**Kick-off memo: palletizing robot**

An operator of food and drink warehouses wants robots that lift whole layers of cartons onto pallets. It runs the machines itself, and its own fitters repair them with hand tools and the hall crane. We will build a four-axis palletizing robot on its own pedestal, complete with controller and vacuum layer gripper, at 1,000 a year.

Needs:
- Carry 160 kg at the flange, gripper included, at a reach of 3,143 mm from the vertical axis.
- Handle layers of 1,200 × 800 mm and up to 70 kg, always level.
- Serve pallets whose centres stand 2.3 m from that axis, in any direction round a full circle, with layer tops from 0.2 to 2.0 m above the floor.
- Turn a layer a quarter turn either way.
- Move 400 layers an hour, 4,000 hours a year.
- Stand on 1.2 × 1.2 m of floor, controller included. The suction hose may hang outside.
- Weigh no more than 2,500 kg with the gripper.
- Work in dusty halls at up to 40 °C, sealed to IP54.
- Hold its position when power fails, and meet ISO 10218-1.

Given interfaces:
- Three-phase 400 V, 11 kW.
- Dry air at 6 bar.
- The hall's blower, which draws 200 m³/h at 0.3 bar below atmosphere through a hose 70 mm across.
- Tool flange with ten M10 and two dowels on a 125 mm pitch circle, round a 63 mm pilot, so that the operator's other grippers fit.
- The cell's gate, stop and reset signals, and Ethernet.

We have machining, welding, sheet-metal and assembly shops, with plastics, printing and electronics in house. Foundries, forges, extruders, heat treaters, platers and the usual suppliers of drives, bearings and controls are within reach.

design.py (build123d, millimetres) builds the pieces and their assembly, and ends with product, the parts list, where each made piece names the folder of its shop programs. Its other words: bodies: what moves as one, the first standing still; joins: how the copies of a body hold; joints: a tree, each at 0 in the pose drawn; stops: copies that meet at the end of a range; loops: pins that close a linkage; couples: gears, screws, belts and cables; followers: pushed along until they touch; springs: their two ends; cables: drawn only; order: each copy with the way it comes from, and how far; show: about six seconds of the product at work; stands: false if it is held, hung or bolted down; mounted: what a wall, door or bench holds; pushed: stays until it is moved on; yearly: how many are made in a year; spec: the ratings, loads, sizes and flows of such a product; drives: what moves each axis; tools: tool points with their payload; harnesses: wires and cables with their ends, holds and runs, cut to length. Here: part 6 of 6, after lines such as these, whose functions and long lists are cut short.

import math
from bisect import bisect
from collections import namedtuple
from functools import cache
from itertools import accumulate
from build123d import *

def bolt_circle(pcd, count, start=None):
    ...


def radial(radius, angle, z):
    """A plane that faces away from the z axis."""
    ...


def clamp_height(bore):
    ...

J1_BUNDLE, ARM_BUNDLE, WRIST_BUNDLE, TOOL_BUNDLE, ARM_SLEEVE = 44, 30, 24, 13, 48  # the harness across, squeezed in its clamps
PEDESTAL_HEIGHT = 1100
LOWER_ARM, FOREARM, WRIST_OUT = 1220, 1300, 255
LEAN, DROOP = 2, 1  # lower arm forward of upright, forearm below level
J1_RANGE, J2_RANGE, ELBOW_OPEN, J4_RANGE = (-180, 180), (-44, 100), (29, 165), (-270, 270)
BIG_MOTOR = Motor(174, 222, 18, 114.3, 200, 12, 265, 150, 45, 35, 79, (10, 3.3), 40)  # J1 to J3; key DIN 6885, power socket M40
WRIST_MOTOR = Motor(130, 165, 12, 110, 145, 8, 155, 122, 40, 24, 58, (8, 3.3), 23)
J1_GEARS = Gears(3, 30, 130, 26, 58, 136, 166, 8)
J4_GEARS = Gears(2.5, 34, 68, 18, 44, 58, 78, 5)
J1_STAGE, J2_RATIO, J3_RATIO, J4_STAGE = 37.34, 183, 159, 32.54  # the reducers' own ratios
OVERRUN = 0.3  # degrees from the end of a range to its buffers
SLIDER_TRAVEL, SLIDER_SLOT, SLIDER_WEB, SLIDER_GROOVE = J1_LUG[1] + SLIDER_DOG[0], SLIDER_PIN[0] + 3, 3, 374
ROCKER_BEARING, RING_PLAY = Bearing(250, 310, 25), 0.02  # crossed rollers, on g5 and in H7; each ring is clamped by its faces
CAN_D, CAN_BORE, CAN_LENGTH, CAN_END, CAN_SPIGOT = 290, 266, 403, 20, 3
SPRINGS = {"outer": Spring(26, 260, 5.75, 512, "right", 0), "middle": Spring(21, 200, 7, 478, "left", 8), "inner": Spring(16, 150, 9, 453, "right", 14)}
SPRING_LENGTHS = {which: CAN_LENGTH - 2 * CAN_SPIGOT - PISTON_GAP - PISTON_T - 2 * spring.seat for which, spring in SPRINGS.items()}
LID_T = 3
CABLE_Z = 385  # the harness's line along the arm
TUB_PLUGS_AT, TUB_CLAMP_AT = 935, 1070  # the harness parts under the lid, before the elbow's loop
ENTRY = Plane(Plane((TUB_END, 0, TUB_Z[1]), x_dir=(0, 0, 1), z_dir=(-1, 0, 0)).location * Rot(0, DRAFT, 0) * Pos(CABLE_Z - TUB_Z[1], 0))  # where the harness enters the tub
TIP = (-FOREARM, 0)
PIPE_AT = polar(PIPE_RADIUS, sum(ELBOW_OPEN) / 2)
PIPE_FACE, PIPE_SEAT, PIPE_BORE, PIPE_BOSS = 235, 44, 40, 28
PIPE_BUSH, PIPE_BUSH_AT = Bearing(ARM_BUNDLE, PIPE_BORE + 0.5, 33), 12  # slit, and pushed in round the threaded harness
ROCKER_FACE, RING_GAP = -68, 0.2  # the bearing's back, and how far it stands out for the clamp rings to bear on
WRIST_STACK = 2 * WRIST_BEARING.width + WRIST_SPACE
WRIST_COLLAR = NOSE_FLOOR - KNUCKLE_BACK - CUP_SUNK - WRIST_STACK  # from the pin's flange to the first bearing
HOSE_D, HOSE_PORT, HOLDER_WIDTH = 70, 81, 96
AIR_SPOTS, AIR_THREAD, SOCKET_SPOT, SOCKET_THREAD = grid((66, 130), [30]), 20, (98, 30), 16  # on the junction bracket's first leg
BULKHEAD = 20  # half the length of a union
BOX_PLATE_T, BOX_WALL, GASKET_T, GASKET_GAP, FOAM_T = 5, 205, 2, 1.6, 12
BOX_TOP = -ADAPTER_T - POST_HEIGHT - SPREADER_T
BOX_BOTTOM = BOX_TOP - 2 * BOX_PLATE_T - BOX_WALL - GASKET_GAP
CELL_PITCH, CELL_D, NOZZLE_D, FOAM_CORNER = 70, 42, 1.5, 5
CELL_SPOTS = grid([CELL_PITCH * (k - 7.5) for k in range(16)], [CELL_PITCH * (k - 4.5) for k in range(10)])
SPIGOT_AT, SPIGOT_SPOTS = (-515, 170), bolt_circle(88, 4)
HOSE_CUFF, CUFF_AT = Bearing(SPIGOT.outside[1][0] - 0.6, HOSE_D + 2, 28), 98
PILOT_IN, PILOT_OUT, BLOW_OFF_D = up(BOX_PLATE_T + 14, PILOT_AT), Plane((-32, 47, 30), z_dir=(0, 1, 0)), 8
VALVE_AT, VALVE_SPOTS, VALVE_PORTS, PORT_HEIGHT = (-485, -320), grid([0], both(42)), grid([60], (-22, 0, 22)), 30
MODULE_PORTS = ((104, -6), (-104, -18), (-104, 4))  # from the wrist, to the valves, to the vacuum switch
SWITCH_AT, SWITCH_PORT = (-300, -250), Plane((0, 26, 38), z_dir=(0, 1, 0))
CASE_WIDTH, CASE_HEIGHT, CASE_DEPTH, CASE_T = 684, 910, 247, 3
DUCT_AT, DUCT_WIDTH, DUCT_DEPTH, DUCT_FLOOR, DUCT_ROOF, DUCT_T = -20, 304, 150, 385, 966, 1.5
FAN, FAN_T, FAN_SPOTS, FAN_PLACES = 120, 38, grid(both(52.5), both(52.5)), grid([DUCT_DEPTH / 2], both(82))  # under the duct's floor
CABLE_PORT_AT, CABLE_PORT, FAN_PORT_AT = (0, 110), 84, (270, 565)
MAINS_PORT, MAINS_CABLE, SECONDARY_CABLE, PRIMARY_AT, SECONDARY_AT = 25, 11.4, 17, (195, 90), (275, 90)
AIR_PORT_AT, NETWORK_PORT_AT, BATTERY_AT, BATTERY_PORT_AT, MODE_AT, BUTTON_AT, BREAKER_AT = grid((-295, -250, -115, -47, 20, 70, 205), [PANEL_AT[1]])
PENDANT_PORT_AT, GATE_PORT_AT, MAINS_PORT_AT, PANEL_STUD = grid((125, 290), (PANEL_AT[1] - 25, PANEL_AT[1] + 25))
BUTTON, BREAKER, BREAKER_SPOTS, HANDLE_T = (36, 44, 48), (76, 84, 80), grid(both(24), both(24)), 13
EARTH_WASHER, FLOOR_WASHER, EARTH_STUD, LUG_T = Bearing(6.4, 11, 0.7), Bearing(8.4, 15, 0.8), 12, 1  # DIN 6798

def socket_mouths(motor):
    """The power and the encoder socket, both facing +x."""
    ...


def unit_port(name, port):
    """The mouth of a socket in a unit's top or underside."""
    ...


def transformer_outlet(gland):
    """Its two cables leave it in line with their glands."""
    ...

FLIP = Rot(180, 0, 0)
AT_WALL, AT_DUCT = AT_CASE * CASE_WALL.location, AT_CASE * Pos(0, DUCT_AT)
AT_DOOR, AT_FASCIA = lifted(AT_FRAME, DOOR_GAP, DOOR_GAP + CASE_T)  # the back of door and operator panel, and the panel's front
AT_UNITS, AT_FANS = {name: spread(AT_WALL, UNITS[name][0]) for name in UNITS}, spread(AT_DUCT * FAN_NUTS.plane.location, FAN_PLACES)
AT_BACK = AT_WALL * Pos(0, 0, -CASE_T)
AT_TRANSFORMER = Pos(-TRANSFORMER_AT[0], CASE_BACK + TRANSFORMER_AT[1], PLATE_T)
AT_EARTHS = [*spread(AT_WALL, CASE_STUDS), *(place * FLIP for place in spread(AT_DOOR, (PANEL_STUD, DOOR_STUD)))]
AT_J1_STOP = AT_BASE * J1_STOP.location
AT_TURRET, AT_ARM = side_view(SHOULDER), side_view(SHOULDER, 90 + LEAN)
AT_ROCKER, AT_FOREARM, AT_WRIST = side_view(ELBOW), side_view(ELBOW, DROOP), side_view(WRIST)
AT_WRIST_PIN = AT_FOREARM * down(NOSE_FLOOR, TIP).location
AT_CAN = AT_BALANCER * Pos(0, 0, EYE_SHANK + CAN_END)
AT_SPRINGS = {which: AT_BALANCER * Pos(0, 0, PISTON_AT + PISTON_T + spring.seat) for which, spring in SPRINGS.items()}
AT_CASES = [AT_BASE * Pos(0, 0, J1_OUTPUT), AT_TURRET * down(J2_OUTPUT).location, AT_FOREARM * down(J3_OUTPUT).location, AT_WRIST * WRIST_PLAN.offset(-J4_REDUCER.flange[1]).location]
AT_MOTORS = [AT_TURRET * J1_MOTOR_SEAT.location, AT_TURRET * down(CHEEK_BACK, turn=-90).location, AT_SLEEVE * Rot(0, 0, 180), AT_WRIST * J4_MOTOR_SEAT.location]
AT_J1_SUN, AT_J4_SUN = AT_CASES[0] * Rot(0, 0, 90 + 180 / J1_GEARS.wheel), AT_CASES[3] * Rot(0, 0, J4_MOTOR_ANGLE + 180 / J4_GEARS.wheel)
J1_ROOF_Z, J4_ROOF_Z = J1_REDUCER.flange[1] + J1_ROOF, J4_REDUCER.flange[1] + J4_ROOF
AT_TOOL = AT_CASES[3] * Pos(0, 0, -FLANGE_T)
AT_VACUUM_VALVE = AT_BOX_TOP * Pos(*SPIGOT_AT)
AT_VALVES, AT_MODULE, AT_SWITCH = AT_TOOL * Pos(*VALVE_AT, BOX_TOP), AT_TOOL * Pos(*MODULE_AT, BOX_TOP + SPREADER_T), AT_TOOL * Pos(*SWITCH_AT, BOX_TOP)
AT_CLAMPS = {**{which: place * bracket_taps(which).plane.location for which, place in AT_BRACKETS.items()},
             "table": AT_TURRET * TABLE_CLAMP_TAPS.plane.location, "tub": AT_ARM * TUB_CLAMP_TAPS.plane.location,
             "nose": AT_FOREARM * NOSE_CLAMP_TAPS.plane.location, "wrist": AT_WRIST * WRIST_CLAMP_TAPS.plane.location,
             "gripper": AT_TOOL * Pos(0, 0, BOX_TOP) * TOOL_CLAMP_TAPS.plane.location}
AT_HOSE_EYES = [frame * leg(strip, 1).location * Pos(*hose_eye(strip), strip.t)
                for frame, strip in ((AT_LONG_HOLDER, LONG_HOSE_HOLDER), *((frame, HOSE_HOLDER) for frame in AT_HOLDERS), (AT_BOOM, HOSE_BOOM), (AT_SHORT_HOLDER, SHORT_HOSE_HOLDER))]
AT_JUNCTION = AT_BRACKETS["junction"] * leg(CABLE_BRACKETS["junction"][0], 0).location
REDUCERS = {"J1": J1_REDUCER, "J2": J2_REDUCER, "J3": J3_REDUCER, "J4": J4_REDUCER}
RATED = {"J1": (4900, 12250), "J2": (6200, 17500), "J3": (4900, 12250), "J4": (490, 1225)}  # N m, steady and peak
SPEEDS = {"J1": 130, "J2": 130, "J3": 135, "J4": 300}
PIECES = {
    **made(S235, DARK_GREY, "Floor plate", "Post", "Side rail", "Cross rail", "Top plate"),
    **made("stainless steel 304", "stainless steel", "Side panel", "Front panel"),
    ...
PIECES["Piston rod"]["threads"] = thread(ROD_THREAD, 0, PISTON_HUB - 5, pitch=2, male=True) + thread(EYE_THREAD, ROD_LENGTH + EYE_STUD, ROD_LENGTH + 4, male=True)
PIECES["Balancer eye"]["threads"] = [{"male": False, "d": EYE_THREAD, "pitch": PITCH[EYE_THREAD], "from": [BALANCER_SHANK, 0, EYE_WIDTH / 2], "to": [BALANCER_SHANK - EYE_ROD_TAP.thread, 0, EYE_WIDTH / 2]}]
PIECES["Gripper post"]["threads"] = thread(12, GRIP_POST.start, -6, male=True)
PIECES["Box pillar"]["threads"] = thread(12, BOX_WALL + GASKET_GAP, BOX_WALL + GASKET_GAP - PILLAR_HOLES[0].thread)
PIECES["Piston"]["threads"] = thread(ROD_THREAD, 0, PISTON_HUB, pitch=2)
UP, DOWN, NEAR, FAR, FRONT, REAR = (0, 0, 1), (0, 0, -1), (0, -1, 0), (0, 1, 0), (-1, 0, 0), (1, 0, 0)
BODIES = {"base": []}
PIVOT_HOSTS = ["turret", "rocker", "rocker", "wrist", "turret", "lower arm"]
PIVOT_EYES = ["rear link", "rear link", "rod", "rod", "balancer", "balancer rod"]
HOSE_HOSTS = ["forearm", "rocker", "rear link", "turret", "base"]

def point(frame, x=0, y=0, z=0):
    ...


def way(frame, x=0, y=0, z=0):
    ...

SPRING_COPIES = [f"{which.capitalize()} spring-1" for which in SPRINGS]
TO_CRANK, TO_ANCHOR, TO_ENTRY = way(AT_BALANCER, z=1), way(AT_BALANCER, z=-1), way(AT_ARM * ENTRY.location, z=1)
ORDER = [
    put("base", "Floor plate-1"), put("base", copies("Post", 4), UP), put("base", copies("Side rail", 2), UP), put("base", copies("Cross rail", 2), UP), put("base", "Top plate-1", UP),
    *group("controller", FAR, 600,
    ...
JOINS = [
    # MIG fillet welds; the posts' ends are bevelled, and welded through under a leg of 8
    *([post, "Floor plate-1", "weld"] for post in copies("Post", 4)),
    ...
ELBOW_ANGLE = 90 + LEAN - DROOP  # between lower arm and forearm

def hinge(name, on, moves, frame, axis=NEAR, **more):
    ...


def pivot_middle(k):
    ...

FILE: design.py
JOINTS = [
    hinge("J1", "base", "turret", AT_CASES[0] * Pos(0, 0, 60), UP, range=J1_RANGE),
    {"name": "J1 stop", "type": "slide", "on": "base", "moves": "J1 stop", "at": point(AT_J1_STOP), "axis": way(AT_J1_STOP, x=-1), "range": (0, SLIDER_TRAVEL)},
    hinge("J2", "turret", "lower arm", AT_TURRET, range=[v - LEAN for v in J2_RANGE], after={"J3": -33}),
    hinge("J3", "lower arm", "forearm", AT_CASES[2] * Pos(0, 0, 65), FAR, range=[v - ELBOW_ANGLE for v in ELBOW_OPEN], after={"J2": 63}),
    hinge("rocker", "forearm", "rocker", AT_ROCKER * Pos(0, 0, ROCKER_FACE + ROCKER_BEARING.width / 2)),
    hinge("rear link", "turret", "rear link", pivot_middle(0)),
    hinge("wrist", "forearm", "wrist", AT_WRIST_PIN * Pos(0, 0, WRIST_COLLAR + WRIST_STACK / 2)),
    hinge("rod", "rocker", "rod", pivot_middle(2)),
    hinge("J4", "wrist", "tool", AT_CASES[3] * Pos(0, 0, 45), UP, range=J4_RANGE),
    hinge("balancer", "turret", "balancer", pivot_middle(4)),
    {"name": "balancer rod", "type": "slide", "on": "balancer", "moves": "balancer rod", "at": point(AT_CAN, z=CAN_LENGTH), "axis": TO_CRANK},
    hinge("J1 centre gear", "turret", "J1 centre gear", AT_J1_SUN * Pos(0, 0, J1_ROOF_Z), UP),
    hinge("J4 centre gear", "wrist", "J4 centre gear", AT_J4_SUN * Pos(0, 0, J4_ROOF_Z), UP),
    *(hinge(f"{axis} rotor", body, f"{axis} rotor", motor * Pos(0, 0, 12), way(motor, z=1)) for axis, body, motor in zip(REDUCERS, ("turret", "turret", "forearm", "wrist"), AT_MOTORS)),
]
J2_ENDS, J3_ENDS = (next(joint["range"] for joint in JOINTS if joint["name"] == axis) for axis in ("J2", "J3"))
STOPS = [{"joint": joint, "at": at, "between": pair} for joint, at, *pair in (
    *(("J1 stop", end, "Stop slider-1", "Slider pin-1") for end in (0, SLIDER_TRAVEL)), *(("J1", end + math.copysign(OVERRUN, end), "Turret-1", "Stop slider-1") for end in J1_RANGE),
    ("J2", J2_ENDS[0] - OVERRUN, "Lower arm-1", "Buffer-4"), ("J2", J2_ENDS[1] + OVERRUN, "Lower arm-1", "Buffer-1"),
    ("J3", J3_ENDS[0] - OVERRUN, "Forearm-1", "Buffer-6"), ("J3", J3_ENDS[1] + OVERRUN, "Forearm-1", "Buffer-8"))]
LOOPS = [{"between": [PIVOT_EYES[k], PIVOT_HOSTS[k]], "at": point(pivot_middle(k)), "axis": NEAR} for k in (1, 3, 5)]
COUPLES = [
    {"follows": "J1 centre gear", "drive": "J1", "ratio": -J1_STAGE, "between": ["J1 centre gear-1", "J1 crankshaft-1"], "unit": True},
    {"follows": "J1 rotor", "drive": "J1 centre gear", "ratio": -J1_GEARS.wheel / J1_GEARS.pinion, "between": ["J1 pinion-1", "J1 wheel-1"]},
    {"follows": "J2 rotor", "drive": "J2", "ratio": -J2_RATIO, "between": ["J2 input gear-1", "J2 crankshaft-1"], "unit": True},
    {"follows": "J3 rotor", "drive": "J3", "ratio": -J3_RATIO, "between": ["J3 input gear-1", "J3 crankshaft-1"], "unit": True},
    {"follows": "J4 centre gear", "drive": "J4", "ratio": J4_STAGE, "between": ["J4 centre gear-1", "J4 crankshaft-1"], "unit": True},
    {"follows": "J4 rotor", "drive": "J4 centre gear", "ratio": -J4_GEARS.wheel / J4_GEARS.pinion, "between": ["J4 pinion-1", "J4 wheel-1"]},
]
MOTORS = {"J1": ("Motor", 1), "J2": ("Motor", 2), "J3": ("Motor", 3), "J4": ("Wrist motor", 1)}
# The balancer pulls with 17 to 36 kN and gives up to 4000 N m. With 160 kg on the flange, gripper included, J2 holds 6150 N m at most:
# 9200 less the balancer's 3050, with the lower arm 68 degrees forward and the forearm level. That is 34 of the standing motor's 40 N m.
DRIVES = [{"joint": axis, "by": [f"{prefix} stator-{k}", f"{prefix} rotor-{k}"], "rated": RATED[axis][0], "peak": RATED[axis][1], "speed": SPEEDS[axis], "brake": True}
          for axis, (prefix, k) in MOTORS.items()]

# ---------------------------------------------------------------- wiring
# 400 V, 16 A: mains, breaker (20 A), transformer. 200 V, 32 A: transformer, both contactors in series, servo amplifier.
# 200 V, 1.5 A: the transformer's fused tap, power supply. 24 V, 10 A: power supply, to the amplifier's logic (2 A), processor and pendant (2 A) and stop board (6 A).
# Motors, with their brakes (24 V, 1 A): amplifier channels 1 to 4, one power cable each. J1 to J3 take 0.9 A for each N m, and 86 A at most.
# J2 and J3 draw up to 31 and 17 A while they hold the payload far out. Over a cycle J2 draws 29 A rms, J1 and J3 20 A, and J4 8 A.
# Encoders (5 V, and 6 V from the battery board while switched off): amplifier inputs 1 to 4, one screened cable each.
# Stop chain, in two channels: stop button, the pendant's stop, the cell's stop, mode switch, and then the gate (automatic) or the pendant's enabling switch (teach).
# Either channel's relay cuts the brakes' 24 V, one contactor and one safe-torque-off input, and the processor reads it. The relays stay off until a reset button
# is pressed and let go, which works only if both relays and both contactors have dropped: outside the fence in automatic, on the pendant in teach.
# The brakes' current then dies against a 33 V suppressor, so that they close in 0.04 s. The processor reads the mode from two wires, one live in teach and the other
# in automatic: it allows full speed only on automatic without teach, and stops if both or neither are live.
# The cell's gate, stop and reset plug into the gate socket, its controls and conveyor into the network socket. The pendant plugs into its socket, and isn't drawn.
# Earth: mains to the case; leads to transformer, amplifier, operator panel and door; serrated washers to the pedestal; the motors' cables to the arm.
# Fans (0.5 A each): stop board. Valves and vacuum switch: processor, tool cable, IO module.
# Dry air at 6 bar: inlet, regulator, two hoses, valve block, and on to the vacuum valve's pilot and the blow-off.

PHASES = ("brown", "black", "grey")
CORES = ("white", "brown", "green", "yellow", "grey", "pink", "blue", "red", "black", "violet")  # DIN 47100
ENCODER_NETS = ("5V", "0V", "data+", "data-", "request+", "request-", "6V", "6V return")
TOOL_NETS = ("tool 24V", "tool 0V", *(f"IO {k}" for k in range(1, 9)))
POWER_CABLES = {"J1": ("6x6", 15.5, 20), "J2": ("6x10", 19, 29), "J3": ("6x4 PTFE", 13.5, 20), "J4": ("6x1.5", 10, 8)}  # cores, diameter, amps
ALONG_X = Rot(0, 90, 0)


def plug(copy, kind, frame, **more):
    """An end whose mouth lies at the frame's origin and faces along its z."""
    return {"on": copy, "by": kind, "at": point(frame), "out": way(frame, z=1), "row": way(frame, x=1), **more}


def unit_plug(name, port, kind, k=1, **more):
    return plug(f"{name}-{k}", kind, AT_UNITS[name][k - 1] * unit_port(name, port).location, **more)


def terminals(copy, frame, pitch=16):
    return plug(copy, "ferrule", frame, pitch=pitch)


def behind_switch(copy, at, pitch):
    return terminals(copy, AT_FASCIA * Pos(*at, -CASE_T - BUTTON[2]) * FLIP, pitch)


def behind_socket(copy, wall, poles, pcd):
    """A panel socket comes with its leads; the wall's z points into the case."""
    frame = wall * Pos(0, 0, BULKHEAD)
    return plug(copy, "lead", frame, pins={str(pin): point(frame, *spot) for pin, spot in enumerate(bolt_circle(pcd, poles), 1)})


def on_board(ref, board="Stop board-1"):
    return {"board": board, "ref": ref, "keyed": "coding pins"}


def earth_lug(k, out):
    """The lug lies between washer and nut."""
    return {"on": f"Earth stud-{k}", "by": "ring M6", "at": point(AT_EARTHS[k - 1], z=EARTH_WASHER.width), "out": out, "row": way(AT_EARTHS[k - 1], z=1)}


def clamped(copy, which, bore):
    return {"by": copy, "at": point(AT_CLAMPS[which], z=clamp_height(bore)), "along": way(AT_CLAMPS[which], x=1)}


def breakout(frame, at, along):
    return {"at": point(frame, *at), "along": way(frame, *along)}


def led(frame, *places):
    return [point(frame, *place) for place in places]


def cable(kind, d, start, end, nets, amps, colours=CORES):
    return {"kind": kind, "d": d, "from": start, "to": end, "cores": [[net, str(pin), str(pin), colour, load] for pin, (net, colour, load) in enumerate(zip(nets, colours, amps), 1)]}


def hose(size, start, end):
    return {"kind": f"PU hose {size[0]}x{size[1]}", "d": size[0], "from": start, "to": end}

def lead(name, start, end, length, places, nets=(), size="", colours=(), amps=0, ready=None, after="Floor screw-8"):
    """Wires in a sleeve, or one cable, from one unit to the next."""
    wires = [[net, f"a.{pin}", f"b.{pin}", f"{size} {colour}", amps] for pin, (net, colour) in enumerate(zip(nets, colours), 1)]
    run = ["a", length, *places, "b"]
    return {"name": name, "after": after, "ends": {"a": start, "b": end}, "runs": [{"via": run, "cover": "sleeve"} if len(wires) > 1 else run], "wires": wires, "cables": [ready] if ready else []}


def motor_ends(*axes):
    ends = {}
    for k, (axis, (prefix, copy)) in enumerate(MOTORS.items()):
        frame, motor = AT_MOTORS[k], WRIST_MOTOR if axis == "J4" else BIG_MOTOR
        for (line, kind, part), mouth in zip((("power", f"M{motor.socket} 6", "case"), ("encoder", "M12 8", "cap")), socket_mouths(motor)):
            if axis in axes:
                ends[f"{axis} {line}"] = plug(f"{prefix} {part}-{copy}", kind, frame * Pos(mouth) * ALONG_X, exit=way(frame, y=1 if k > 1 else -1), keyed="by length")
    return ends


def elbow_ends(side, other):
    """One half of each plug pair under the elbow's lid; side is 1 toward the forearm."""
    return {f"{line} joint": {"by": kind, "body": "lower arm", "at": point(AT_ARM, TUB_PLUGS_AT, y, CABLE_Z + z), "out": way(AT_ARM, x=side), "row": way(AT_ARM, y=1),
                              "mates": f"{other}.{line} joint", "keyed": "by colour"} for line, (kind, y, z) in ELBOW_PLUGS.items()}


def axis_cables(axis, start, end):
    """start and end: the names of its ends, with {} for the line."""
    kind, d, amps = POWER_CABLES[axis]
    power = [f"{axis} {net}" for net in ("U", "V", "W", "brake+", "brake-")] + ["PE"]
    return [cable(f"{kind} screened torsion robot cable", d, start.format("power"), end.format("power"), power, [amps] * 3 + [1, 1, 0], (*PHASES, "red 1 mm2", "white 1 mm2", "green-yellow")),
            cable("8x0.25 screened robot cable, twisted pairs", 6.8, start.format("encoder"), end.format("encoder"), [f"{axis} {net}" for net in ENCODER_NETS], [0.2] * 8)]


def tool_lines(starts, ends):
    return [cable("10x0.25 screened robot cable", 7.3, starts[0], ends[0], TOOL_NETS, [0.5] * 10), *(hose((10, 6.5), *pair) for pair in zip(starts[1:], ends[1:]))]


# Both harnesses are finished and tested on the bench, and part under the elbow's lid. Each cable is threaded by its slim elbow end, the thickest first,
# and comes out again the same way; braid, bushes and grommets are slit, and close round the bundle afterwards.
ELBOW_PLUGS = {"J3 power": ("M23 6", -3, 0), "J4 power": ("M17 6", 22, 0), "J3 encoder": ("M12 8", -12, 23), "J4 encoder": ("M12 8", -25, 0), "tool": ("M12 12", -12, -23),
               "air 1": ("fitting", 10, 23), "air 2": ("fitting", 10, -23)}
TOOL_JOINTS = ("tool joint", "air 1 joint", "air 2 joint")
# Marks on the braid are set to the clamps' seams. They leave the bundle untwisted in the middle of each joint's travel, whatever the pose in which it is fitted.
ARM_HARNESS = {
    "name": "Arm", "after": "Bracket screw-18",
    "ends": {**{f"{line} {k}": unit_plug("Servo amplifier", f"{line} {k}", kind, keyed="coded inserts")
                for k, motor in enumerate([BIG_MOTOR] * 3 + [WRIST_MOTOR], 1) for line, kind in (("power", f"M{motor.socket} 6"), ("encoder", "M12 8"))},
             "tool": unit_plug("Processor", "tool", "M12 12"), **{f"air {k}": unit_plug("Air service unit", f"air {k}", "fitting") for k in (1, 2)},
             **motor_ends("J1", "J2"), **elbow_ends(-1, "Forearm")},
    "holds": {"cabinet": breakout(AT_WALL, (*CABLE_PORT_AT, 25), (0, 0, 1)), "entry": {"by": "Grommet-1", **breakout(AT_WALL, (*CABLE_PORT_AT, -CASE_T / 2), (0, 0, 1))},
              "floor": clamped("Base clamp-1", "arm", J1_BUNDLE), "mast": clamped("Base clamp-2", "mast", J1_BUNDLE), "table": clamped("Table clamp-1", "table", ARM_BUNDLE),
              **{which: clamped(f"Arm clamp-{k}", which, ARM_SLEEVE) for k, which in enumerate(("apron", "stand"), 1)},
              "tub": {"by": "Entry grommet-1", **breakout(AT_ARM * ENTRY.location, (0, 0, LID_T / 2), (0, 0, 1))}},
    "runs": [
        *([f"{line} {k}", length, "cabinet"] for line, lengths in (("power", (310, 285, 270, 295)), ("encoder", (330, 305, 290, 295))) for k, length in enumerate(lengths, 1)),
        ["air 1", 325, "cabinet"], ["air 2", 297, "cabinet"], ["tool", 450, *led(AT_WALL, (-200, 210, 140)), "cabinet"],
        {"via": ["cabinet", 27, "entry", 350, [0, 55, 175], "floor"], "cover": "braid"},
        {"via": ["floor", 1130, [0, 0, PEDESTAL_HEIGHT], "mast"], "cover": "braid"},
        ["mast", 385, [45, 50, 1560], [125, 140, 1610], "J1 power"], ["mast", 405, [25, 55, 1565], [105, 135, 1645], "J1 encoder"],
        ["mast", 685, [-45, 55, 1555], [-140, 150, 1530], [-230, 330, 1460], "J2 power"], ["mast", 745, [-30, 60, 1570], [-120, 160, 1550], [-220, 370, 1490], "J2 encoder"],
        {"via": ["mast", 410, [-55, -45, 1545], [-122, -98, 1462], "table", 178, "apron"], "cover": "braid"},
        {"via": ["apron", 820, [-375, -425, 1470], [-392, -425, 1750], "stand", 369, "tub"], "cover": "conduit 36"},
        *(["tub", length, f"{line} joint"] for line, length in zip(ELBOW_PLUGS, (64, 82, 95, 95, 92, 135, 135))),
    ],
    "cables": [*(one for k, axis in enumerate(MOTORS, 1) for one in axis_cables(axis, f"{{}} {k}", f"{axis} {{}}" + " joint" * (k > 2))), *tool_lines(("tool", "air 1", "air 2"), TOOL_JOINTS)],
}
# The wrist's pivot turns 72 degrees each way, and 450 of the bundle lie along its axis: 160 degrees a metre.
FOREARM_HARNESS = {
    "name": "Forearm", "after": "Bracket screw-18",
    "ends": {**elbow_ends(1, "Arm"), **motor_ends("J3", "J4"), "wrist socket": plug("Tool socket-1", "M12 12", AT_JUNCTION * Pos(*SOCKET_SPOT, BULKHEAD)),
             **{f"union {k}": plug(f"Air union-{k}", "fitting", AT_JUNCTION * Pos(*spot, BULKHEAD)) for k, spot in enumerate(AIR_SPOTS, 1)}},
    "holds": {"tub": clamped("Table clamp-2", "tub", ARM_BUNDLE),
              "pipe": {"by": "Pipe bush-1", **breakout(AT_FOREARM, (*PIPE_AT, PIPE_FACE + PIPE_BUSH_AT + PIPE_BUSH.width / 2), (0, 0, 1))},
              "fork": breakout(AT_FOREARM, (*PIPE_AT, 190), (0, 0, 1)), "motor": breakout(AT_FOREARM, (0, BIG_MOTOR.square / 2 + 12, -100), (0, 0, 1)),
              "nose": clamped("Wrist clamp-1", "nose", WRIST_BUNDLE), "junction": clamped("Wrist clamp-2", "junction", WRIST_BUNDLE)},
    "runs": [
        *([f"{line} joint", length, "tub"] for line, length in zip(ELBOW_PLUGS, (72, 90, 105, 100, 103, 145, 145))),
        {"via": ["tub", 440, *led(AT_ARM, (LOWER_ARM, 0, CABLE_Z + 10)), "pipe", 74, "fork"], "cover": "braid"},
        {"via": ["fork", 333, *led(AT_FOREARM, (*PIPE_AT, 95), (-12, 130, 12), (0, 99, -50)), "motor"], "cover": "braid"},
        ["motor", 650, *led(AT_FOREARM, (-20, 160, -235), (-100, 200, -205), (-130, 100, -167)), "J3 power"], ["motor", 295, *led(AT_FOREARM, (-10, 118, -200), (-75, 100, -225)), "J3 encoder"],
        {"via": ["fork", 1178, *led(AT_FOREARM, (-140, 200, 135), (-600, 100, 165), (-1000, 45, 200)), "nose", 670, *led(AT_FOREARM, (55 - FOREARM, 8, 225), (*TIP, 150)), "junction"], "cover": "braid"},
        ["junction", 515, *led(AT_WRIST, (-12, 95, -395)), "J4 power"], ["junction", 545, *led(AT_WRIST, (-28, 115, -390)), "J4 encoder"],
        ["junction", 330, *led(AT_WRIST, (35, 40, -365), (60, 60, -270)), "wrist socket"],
        ["junction", 410, *led(AT_WRIST, (48, 15, -365), (80, 40, -250)), "union 1"], ["junction", 285, *led(AT_WRIST, (15, 45, -360), (25, 70, -290)), "union 2"],
    ],
    "cables": [*(one for axis in ("J3", "J4") for one in axis_cables(axis, f"{axis} {{}} joint", f"{axis} {{}}")), *tool_lines(TOOL_JOINTS, ("wrist socket", "union 1", "union 2"))],
}

AT_MODULE_PORTS = [AT_MODULE * Plane((x, y, PORT_HEIGHT), z_dir=(x, 0, 0)).location for x, y in MODULE_PORTS]
AT_VALVE_PORTS = [AT_VALVES * Pos(x, y, PORT_HEIGHT) * ALONG_X for x, y in VALVE_PORTS]
TOOL_HARNESS = {
    "name": "Tool", "after": "Post bolt-4",
    "ends": {"socket": plug("Tool socket-1", "M12 12", AT_JUNCTION * Pos(*SOCKET_SPOT, -BULKHEAD) * FLIP), "module": plug("IO module-1", "M12 12", AT_MODULE_PORTS[0]),
             **{f"union {k}": plug(f"Air union-{k}", "fitting", AT_JUNCTION * Pos(*spot, -BULKHEAD) * FLIP) for k, spot in enumerate(AIR_SPOTS, 1)},
             **{f"valves {k}": plug("Valve block-1", "fitting", AT_VALVE_PORTS[k]) for k in (1, 2)}},
    "holds": {"wrist": clamped("Tool clamp-2", "wrist", TOOL_BUNDLE), "gripper": clamped("Tool clamp-1", "gripper", TOOL_BUNDLE)},
    "runs": [{"via": ["socket", 100, "wrist"], "cover": "sleeve"}, ["union 1", 145, "wrist"], ["union 2", 150, "wrist"],
             {"via": ["wrist", 1125, *led(AT_WRIST, (-265, 130, -160), (-WRIST_OUT, 185, -65), (-WRIST_OUT, 100, 0), (-WRIST_OUT, -115, 0)), *led(AT_TOOL, (70, 0, -56), (230, -25, -60), (295, -115, -62)), "gripper"], "cover": "spiral"},
             {"via": ["gripper", 110, "module"], "cover": "sleeve"},
             *(["gripper", 625, *led(AT_TOOL, (40, y + 70, -70), (-280, y, -72)), f"valves {k}"] for k, y in ((1, -312), (2, -298)))],
    "wires": [[net, f"socket.{pin}", f"module.{pin}", f"0.25 mm2 PTFE flex {colour}", 0.5] for pin, (net, colour) in enumerate(zip(TOOL_NETS, CORES), 1)],  # loose, to bear J4's twist
    "cables": [hose((6, 4), f"union {k}", f"valves {k}") for k in (1, 2)],
}

AT_POLES = [AT_FASCIA * Pos(*BREAKER_AT) * Pos(0, y, -CASE_T - BREAKER[2]) * FLIP for y in (25, -25)]
DC, ORANGE = ("red", "blue"), ("orange",) * 6
PATCH_CABLE = {"kind": "Cat6", "d": 5.5, "from": "a", "to": "b"}
PENDANT_NETS = ("pendant 24V", "pendant 0V", "TX+", "TX-", "RX+", "RX-")
# The stop board's plugs, pin by pin. On J2, J3 and J7 each pair of pins goes to one contact; channel 1 starts at 24 V and channel 2 at 0 V, so a short between them blows the fuse.
STOP_PLUGS = {
    "J1": ("+24V", "GND"),
    "J2": ("FUSED", "PANEL1", "GND", "PANEL2"),
    "J7": ("PANEL1", "PENDANT1", "PANEL2", "PENDANT2", "TEACH1", "ENABLE1", "TEACH2", "SAFE2", "TEACH1", "TEACH_RESET"),
    "J3": ("PENDANT1", "STOP1", "PENDANT2", "STOP2", "AUTO1", "GATE1", "AUTO2", "SAFE2", "AUTO1", "AUTO_RESET"),
    "J8": ("STOP1", "AUTO1", "TEACH1", "STOP2", "AUTO2", "TEACH2"),
    "J4": ("COIL1", "GND", "RESET", "MIRROR1"),
    "J5": ("COIL2", "GND", "MIRROR1", "MIRROR2"),
    "J6": ("FUSED", "GND", "FUSED", "GND"),
    "J9": ("BRAKES", "GND", "COIL1", "COIL2"),
    "J10": ("COIL1", "COIL2", "TEACH1", "GND", "AUTO1"),
}


def transformer_lead(name, gland, at, kind, d, cores, ends, runs):
    """One of the transformer's cables, stripped inside its gland; cores: (net, end and pin, size, colour, amps)."""
    nets, _, sizes, colours, amps = zip(*cores)
    return {"name": name, "after": "Floor screw-8",
            "ends": {"transformer": plug("Transformer-1", "mould", AT_TRANSFORMER * transformer_outlet(at).location), "jacket": {"by": "strip", **breakout(AT_WALL, (*at, 35), (0, 0, 1))}, **ends},
            "holds": {"gland": {"by": gland, **breakout(AT_BACK, (*at, 0), (0, 0, 1))}}, "runs": [["transformer", 143, "gland", 38, "jacket"], *runs],
            "cables": [cable(kind, d, "transformer", "jacket", nets, amps, [f"{colour} {size} mm2" for colour, size in zip(colours, sizes)])],
            "wires": [[net, f"jacket.{pin}", end, f"{size} mm2 {colour}", load] for pin, (net, end, size, colour, load) in enumerate(cores, 1)]}


HARNESSES = [
    ARM_HARNESS, FOREARM_HARNESS, TOOL_HARNESS,
    lead("Valves", plug("IO module-1", "M12 4", AT_MODULE_PORTS[1]), plug("Valve block-1", "M12 4", AT_VALVE_PORTS[0]), 270, led(AT_TOOL, (-245, -290, -50)),
         ready=cable("4x0.25 cable", 4.8, "a", "b", TOOL_NETS[1:5], [0.3] * 4), after="Post bolt-4"),
    lead("Vacuum switch", plug("IO module-1", "M8 3", AT_MODULE_PORTS[2]), plug("Vacuum switch-1", "M8 3", AT_SWITCH * SWITCH_PORT.location), 115, [],
         ready=cable("3x0.25 cable", 4.4, "a", "b", (*TOOL_NETS[:2], TOOL_NETS[5]), [0.1] * 3), after="Post bolt-4"),
    lead("Pilot", plug("Valve block-1", "fitting", AT_VALVES * PILOT_OUT.location), plug("Vacuum valve-1", "fitting", AT_VACUUM_VALVE * PILOT_IN.location), 450, led(AT_TOOL, (-552, 20, BOX_TOP + 110)),
         ready=hose((6, 4), "a", "b"), after="Post bolt-4"),
    lead("Air feed", plug("Air inlet-1", "fitting", AT_FASCIA * Pos(*AIR_PORT_AT, -BULKHEAD) * FLIP), unit_plug("Air service unit", "supply", "fitting"), 880,
         led(AT_WALL, (-298, 770, 180), (-300, 660, 205), (-300, 280, 195), (-290, 180, 115)), ready=hose((10, 6.5), "a", "b")),
    {"name": "Mains", "after": "Floor screw-8",
     "ends": {"supply": {"by": "open", "at": point(AT_FASCIA, MAINS_PORT_AT[0], 0, 90), "out": UP}, "jacket": {"by": "strip", **breakout(AT_FASCIA, (*MAINS_PORT_AT, -55), (0, 0, 1))},
              "breaker": terminals("Breaker-1", AT_POLES[0]), "earth": earth_lug(1, UP)},
     "holds": {"gland": {"by": "Mains gland-1", **breakout(AT_FASCIA, (*MAINS_PORT_AT, 0), (0, 0, 1))}},
     "runs": [["supply", 880, *led(AT_FASCIA, (MAINS_PORT_AT[0], 700, 90)), "gland", 55, "jacket"], {"via": ["jacket", 200, *led(AT_WALL, (255, 835, 110)), "breaker"], "cover": "sleeve"},
              ["jacket", 375, *led(AT_WALL, (325, 720, 120), (328, 600, 50)), "earth"]],
     "cables": [cable("4x4 cable", MAINS_CABLE, "supply", "jacket", ("L1", "L2", "L3", "PE"), (16, 16, 16, 0), (*PHASES, "green-yellow"))],
     "wires": [*([f"L{k}", f"jacket.{k}", f"breaker.{k}", f"4 mm2 {colour}", 16] for k, colour in enumerate(PHASES, 1)), ["PE", "jacket.4", "earth.1", "4 mm2 green-yellow"]]},
    transformer_lead("Primary", "Mains gland-2", PRIMARY_AT, "4x4 cable", MAINS_CABLE, [*((f"T{k}", f"breaker.{k}", 4, colour, 16) for k, colour in enumerate(PHASES, 1)), ("PE", "earth.1", 4, "green-yellow", 0)],
                     {"breaker": terminals("Breaker-1", AT_POLES[1]), "earth": earth_lug(5, FRONT)},
                     [{"via": ["jacket", 1000, *led(AT_WALL, (260, 130, 150), (322, 300, 180), (322, 660, 170), (260, 760, 110)), "breaker"], "cover": "sleeve"}, ["jacket", 145, *led(AT_WALL, (175, 50, 55)), "earth"]]),
    transformer_lead("Secondary", "Secondary gland-1", SECONDARY_AT, "5x10 cable", SECONDARY_CABLE,
                     [*((net, f"contactor.{k}", 10, colour, 32) for k, (net, colour) in enumerate(zip("RST", PHASES), 1)), ("tap L", "supply.1", 1.5, "red", 1.5), ("tap N", "supply.2", 1.5, "white", 1.5)],
                     {"contactor": unit_plug("Contactor", "lower", "ferrule", pitch=14), "supply": unit_plug("Power supply", "mains", "ferrule", pitch=10)},
                     [{"via": ["jacket", 125, "contactor"], "cover": "sleeve"}, {"via": ["jacket", 400, *led(AT_WALL, (240, 150, 120), (228, 330, 120)), "supply"], "cover": "sleeve"}]),
    lead("Contactor link", unit_plug("Contactor", "upper", "ferrule", pitch=14), unit_plug("Contactor", "upper", "ferrule", 2, pitch=14), 205, led(AT_WALL, (230, 385, 70)), ("R1", "S1", "T1a"), "10 mm2", PHASES, 32),
    lead("Amplifier feed", unit_plug("Contactor", "lower", "ferrule", 2, pitch=14), unit_plug("Servo amplifier", "mains", "ferrule", pitch=14), 425, led(AT_WALL, (140, 125, 105), (92, 230, 125)), ("R2", "S2", "T2a"), "10 mm2", PHASES, 32),
    lead("Resistor", unit_plug("Servo amplifier", "resistor", "ferrule", pitch=14), unit_plug("Braking resistor", "resistor", "ferrule", pitch=14), 77, [], ("DC+", "dump"), "2.5 mm2 silicone", ("red", "black"), 11),
    lead("Amplifier earth", earth_lug(2, DOWN), unit_plug("Servo amplifier", "earth", "ferrule"), 225, led(AT_WALL, (90, 280, 45)), ["PE"], "10 mm2", ["green-yellow"]),
    lead("Panel earth", earth_lug(3, way(AT_WALL, 1, 3)), earth_lug(6, REAR), 630, led(AT_WALL, (328, 560, 70), (328, 760, 80), (280, 870, 170)), ["PE"], "4 mm2", ["green-yellow"]),
    lead("Door earth", earth_lug(4, REAR), earth_lug(7, REAR), 430, led(AT_WALL, (-195, 45, 110)), ["PE"], "4 mm2", ["green-yellow"]),
    {"name": "24 V", "after": "Floor screw-8",
     "ends": {"supply": unit_plug("Power supply", "24 V", "pluggable 5.08 4", keyed="coding pins"), "amplifier": unit_plug("Servo amplifier", "24 V", "pluggable 5.08 2"), "processor": unit_plug("Processor", "24 V", "pluggable 5.08 2")},
     "holds": {"fork": breakout(AT_WALL, (0, 775, 110), (1, 0, 0))},
     "runs": [{"via": ["supply", 365, *led(AT_WALL, (145, 640, 130), (125, 740, 125)), "fork"], "cover": "sleeve"}, ["fork", 95, "amplifier"], ["fork", 350, *led(AT_WALL, (-220, 790, 70)), "processor"]],
     "wires": [[net, f"supply.{pin + shift}", f"{unit}.{pin}", f"1.5 mm2 {colour}", 2] for unit, shift in (("amplifier", 0), ("processor", 2)) for pin, (net, colour) in enumerate(zip(("+24V", "GND"), DC), 1)]},
    lead("Board feed", unit_plug("Power supply", "board", "pluggable 5.08 2"), on_board("J1"), 115, [], STOP_PLUGS["J1"], "1.5 mm2", DC, 6),
    lead("Stop button", behind_switch("Stop button-1", BUTTON_AT, 8), on_board("J2"), 360, led(AT_WALL, (140, 760, 100)), STOP_PLUGS["J2"], "0.75 mm2", ORANGE, 0.1),
    lead("Mode switch", behind_switch("Mode switch-1", MODE_AT, 5.5), on_board("J8"), 375, led(AT_WALL, (100, 815, 110), (200, 770, 115)), STOP_PLUGS["J8"], "0.75 mm2", ORANGE, 0.1),
    lead("Gate", behind_socket("Gate socket-1", AT_FASCIA * Pos(*GATE_PORT_AT) * FLIP, 10, 10), on_board("J3"), 430, led(AT_WALL, (150, 830, 90), (250, 750, 70)), STOP_PLUGS["J3"], "0.34 mm2", CORES, 0.1),
    {"name": "Pendant", "after": "Floor screw-8",
     "ends": {"socket": behind_socket("Pendant socket-1", AT_FASCIA * Pos(*PENDANT_PORT_AT) * FLIP, 16, 16), "board": on_board("J7"), "processor": unit_plug("Processor", "pendant", "pluggable 3.81 6")},
     "runs": [{"via": ["socket", 290, *led(AT_WALL, (175, 790, 140)), "board"], "cover": "sleeve"}, {"via": ["socket", 510, *led(AT_WALL, (60, 790, 160), (-150, 805, 120)), "processor"], "cover": "twisted"}],
     "wires": [[net, f"socket.{pin + shift}", f"{end}.{pin}", f"0.34 mm2 {colour}", 0.5] for end, shift, nets in (("board", 0, STOP_PLUGS["J7"]), ("processor", 10, PENDANT_NETS))
               for pin, (net, colour) in enumerate(zip(nets, CORES), 1)]},
    lead("Brake supply", on_board("J9"), unit_plug("Servo amplifier", "stop", "pluggable 5.08 4", keyed="coding pins"), 330, led(AT_WALL, (148, 680, 85), (80, 770, 60)), STOP_PLUGS["J9"], "1 mm2", DC + ORANGE, 4),
    lead("Stop status", on_board("J10"), unit_plug("Processor", "stop", "pluggable 3.81 5"), 690, led(AT_WALL, (160, 665, 105), (120, 790, 85), (-30, 815, 65), (-175, 800, 55)), STOP_PLUGS["J10"], "0.75 mm2", CORES, 0.1),
    *(lead(f"Coil {k}", on_board(f"J{k + 3}"), unit_plug("Contactor", "coil", "ferrule", 3 - k, pitch=10), length, led(AT_WALL, *places), STOP_PLUGS[f"J{k + 3}"], "0.75 mm2", DC + ORANGE, 0.2)
      for k, length, places in ((1, 380, ((260, 560, 75), (256, 420, 32))), (2, 360, ((292, 560, 75), (280, 420, 32))))),
    lead("Fan feed", behind_socket("Rear socket-1", AT_BACK * Pos(*FAN_PORT_AT), 4, 6), on_board("J6"), 265, led(AT_WALL, (225, 635, 110)), STOP_PLUGS["J6"], "0.34 mm2", DC * 2, 0.5),
    {"name": "Fans", "after": "Floor screw-8",
     "ends": {"socket": plug("Rear socket-1", "M12 4", AT_BACK * Pos(*FAN_PORT_AT, -BULKHEAD) * FLIP),
              **{f"fan {k}": plug(f"Fan-{k}", "lead", place * radial(FAN / 2, 180, FAN_T / 2).location, pitch=3) for k, place in enumerate(AT_FANS, 1)}},
     "holds": {"fork": breakout(AT_BACK, (170, DUCT_FLOOR - FAN_T / 2, -DUCT_DEPTH - 20), (1, 0, 0))},
     "runs": [{"via": via, "cover": "sleeve"} for via in (["socket", 280, "fork"], ["fork", 130, "fan 1"], ["fork", 315, "fan 2"])],
     "wires": [[net, f"socket.{2 * k + pin}", f"fan {k + 1}.{pin}", f"0.34 mm2 {colour}", 0.5] for k in (0, 1) for pin, (net, colour) in enumerate(zip(STOP_PLUGS["J6"], DC), 1)]},
    lead("Network", plug("Network socket-1", "RJ45", AT_FASCIA * Pos(*NETWORK_PORT_AT, -BULKHEAD) * FLIP), unit_plug("Processor", "network", "RJ45", keyed="by colour"), 200, [], ready=PATCH_CABLE),
    lead("Battery", on_board("J1", "Battery board-1"), unit_plug("Servo amplifier", "battery", "JST XH 2"), 305, led(AT_FASCIA * Pos(*BATTERY_PORT_AT), (-15, 3, 28), (0, 0, 0), (-20, -25, -80)), ("+6V", "GND"), "AWG24", DC, 0.1),
    lead("Servo bus", unit_plug("Processor", "bus", "RJ45"), unit_plug("Servo amplifier", "bus", "RJ45"), 150, led(AT_WALL, (-182, 770, 145)), ready=PATCH_CABLE),
]


def through(k, sense):
    return [HOSE_HOSTS[k], point(AT_HOSE_EYES[k]), way(AT_HOSE_EYES[k], z=sense)]


# The cell's suction hose, from the gripper along the arm to a blower on the floor. The grommets grip it, and each joint has a free loop, whose points only show how it lies:
# 1750 from the gripper to the forearm; 2100 on to the rear link, gliding in the rocker's guide; 1600 on to the boom, clear of the motors; and 2600 that hang
# behind the pedestal and reach half round it either way, for all of J1
# The spigot stands beside J4, so a program for this gripper turns a layer by a quarter turn either way, which gives all of a pallet's patterns.
SUCTION_HOSE = {"d": HOSE_D, "finish": "#c8323c plastic", "through": [
    ["tool", point(AT_TOOL, *SPIGOT_AT, BOX_TOP + CUFF_AT + 10), UP], ["tool", point(AT_TOOL, *SPIGOT_AT, BOX_TOP + 220), UP], ["wrist", point(AT_WRIST, -355, 440, -172), REAR],
    through(0, -1), through(1, -1), ["rocker", point(AT_ROCKER, 490, 392, -216), REAR], ["rocker", point(AT_ROCKER, 815, 220, -216), DOWN], through(2, 1),
    ["rear link", [-50, 520, 2205], (-1, 3, -4)], ["turret", [-20, 750, 1770], (2, 1, -4)], through(3, -1),
    ["turret", [370, 815, 1200], DOWN], ["base", [345, 850, 270], DOWN], ["base", [280, 720, 120], (-1, -2, 0)], ["base", [215, 590, 270], UP], ["base", [210, 575, 900], UP], through(4, -1),
    ["base", [600, 440, 980], (2, -4, -2)], ["base", [690, -150, 440], (0, -3, -4)], ["base", [660, -580, 170], (-1, -4, -2)], ["base", [480, -860, 40], (-1, -1, 0)]]}

product = {
    "name": "Four-axis palletizing robot",
    "yearly": 1000,
    "pieces": PIECES,
    "bodies": BODIES,
    "joins": JOINS,
    "joints": JOINTS,
    "stops": STOPS,
    "followers": [{"joint": "J1 stop", "between": ["Stop slider-1", "Turret-1"], "pushed": True}],
    "loops": LOOPS,
    "couples": COUPLES,
    "drives": DRIVES,
    "tools": [{"on": "Tool flange-1", "at": point(AT_TOOL), "payload_kg": 160}],
    "springs": [{"copy": spring, "from": ["balancer", point(AT_SPRINGS[which], z=SPRING_LENGTHS[which])], "to": ["balancer rod", point(AT_SPRINGS[which])]}
                for spring, which in zip(SPRING_COPIES, SPRINGS)],
    "harnesses": HARNESSES,
    "cables": [SUCTION_HOSE],
    "order": ORDER,
    # One cycle: down onto a layer, lift it, swing and turn it, set it on the pallet, and return.
    "show": [
        {"move": {"J2": 32, "J3": -14}, "seconds": 1.2},
        {"move": {"J2": 6, "J3": -8}, "seconds": 0.9},
        {"move": {"J1": 85, "J4": -85, "J2": 24, "J3": 18}, "seconds": 1.4},
        {"move": {"J2": 73, "J3": 22}, "seconds": 1.2},
        {"move": {"J2": 20, "J3": 10}, "seconds": 1},
        {"move": {"J1": 0, "J2": 0, "J3": 0, "J4": 0}, "seconds": 1.3},
    ],
    "stands": False,
    "mounted": ["Floor plate-1"],
    "spec": {"grams": 2000000,
             "volts": 400, "watts": 11000, "ip": 54, "mates": [["Tool flange-1", "PCD 125"]],
             # The box works at 0.3 bar below the atmosphere
             "flows": [{"of": "air", "bar": 0.3, "in": point(AT_TOOL, *CELL_SPOTS[0], BOX_BOTTOM + BOX_PLATE_T / 2), "out": point(AT_TOOL, *SPIGOT_AT, BOX_TOP + 120), "bore": NOZZLE_D - 1}]},
}
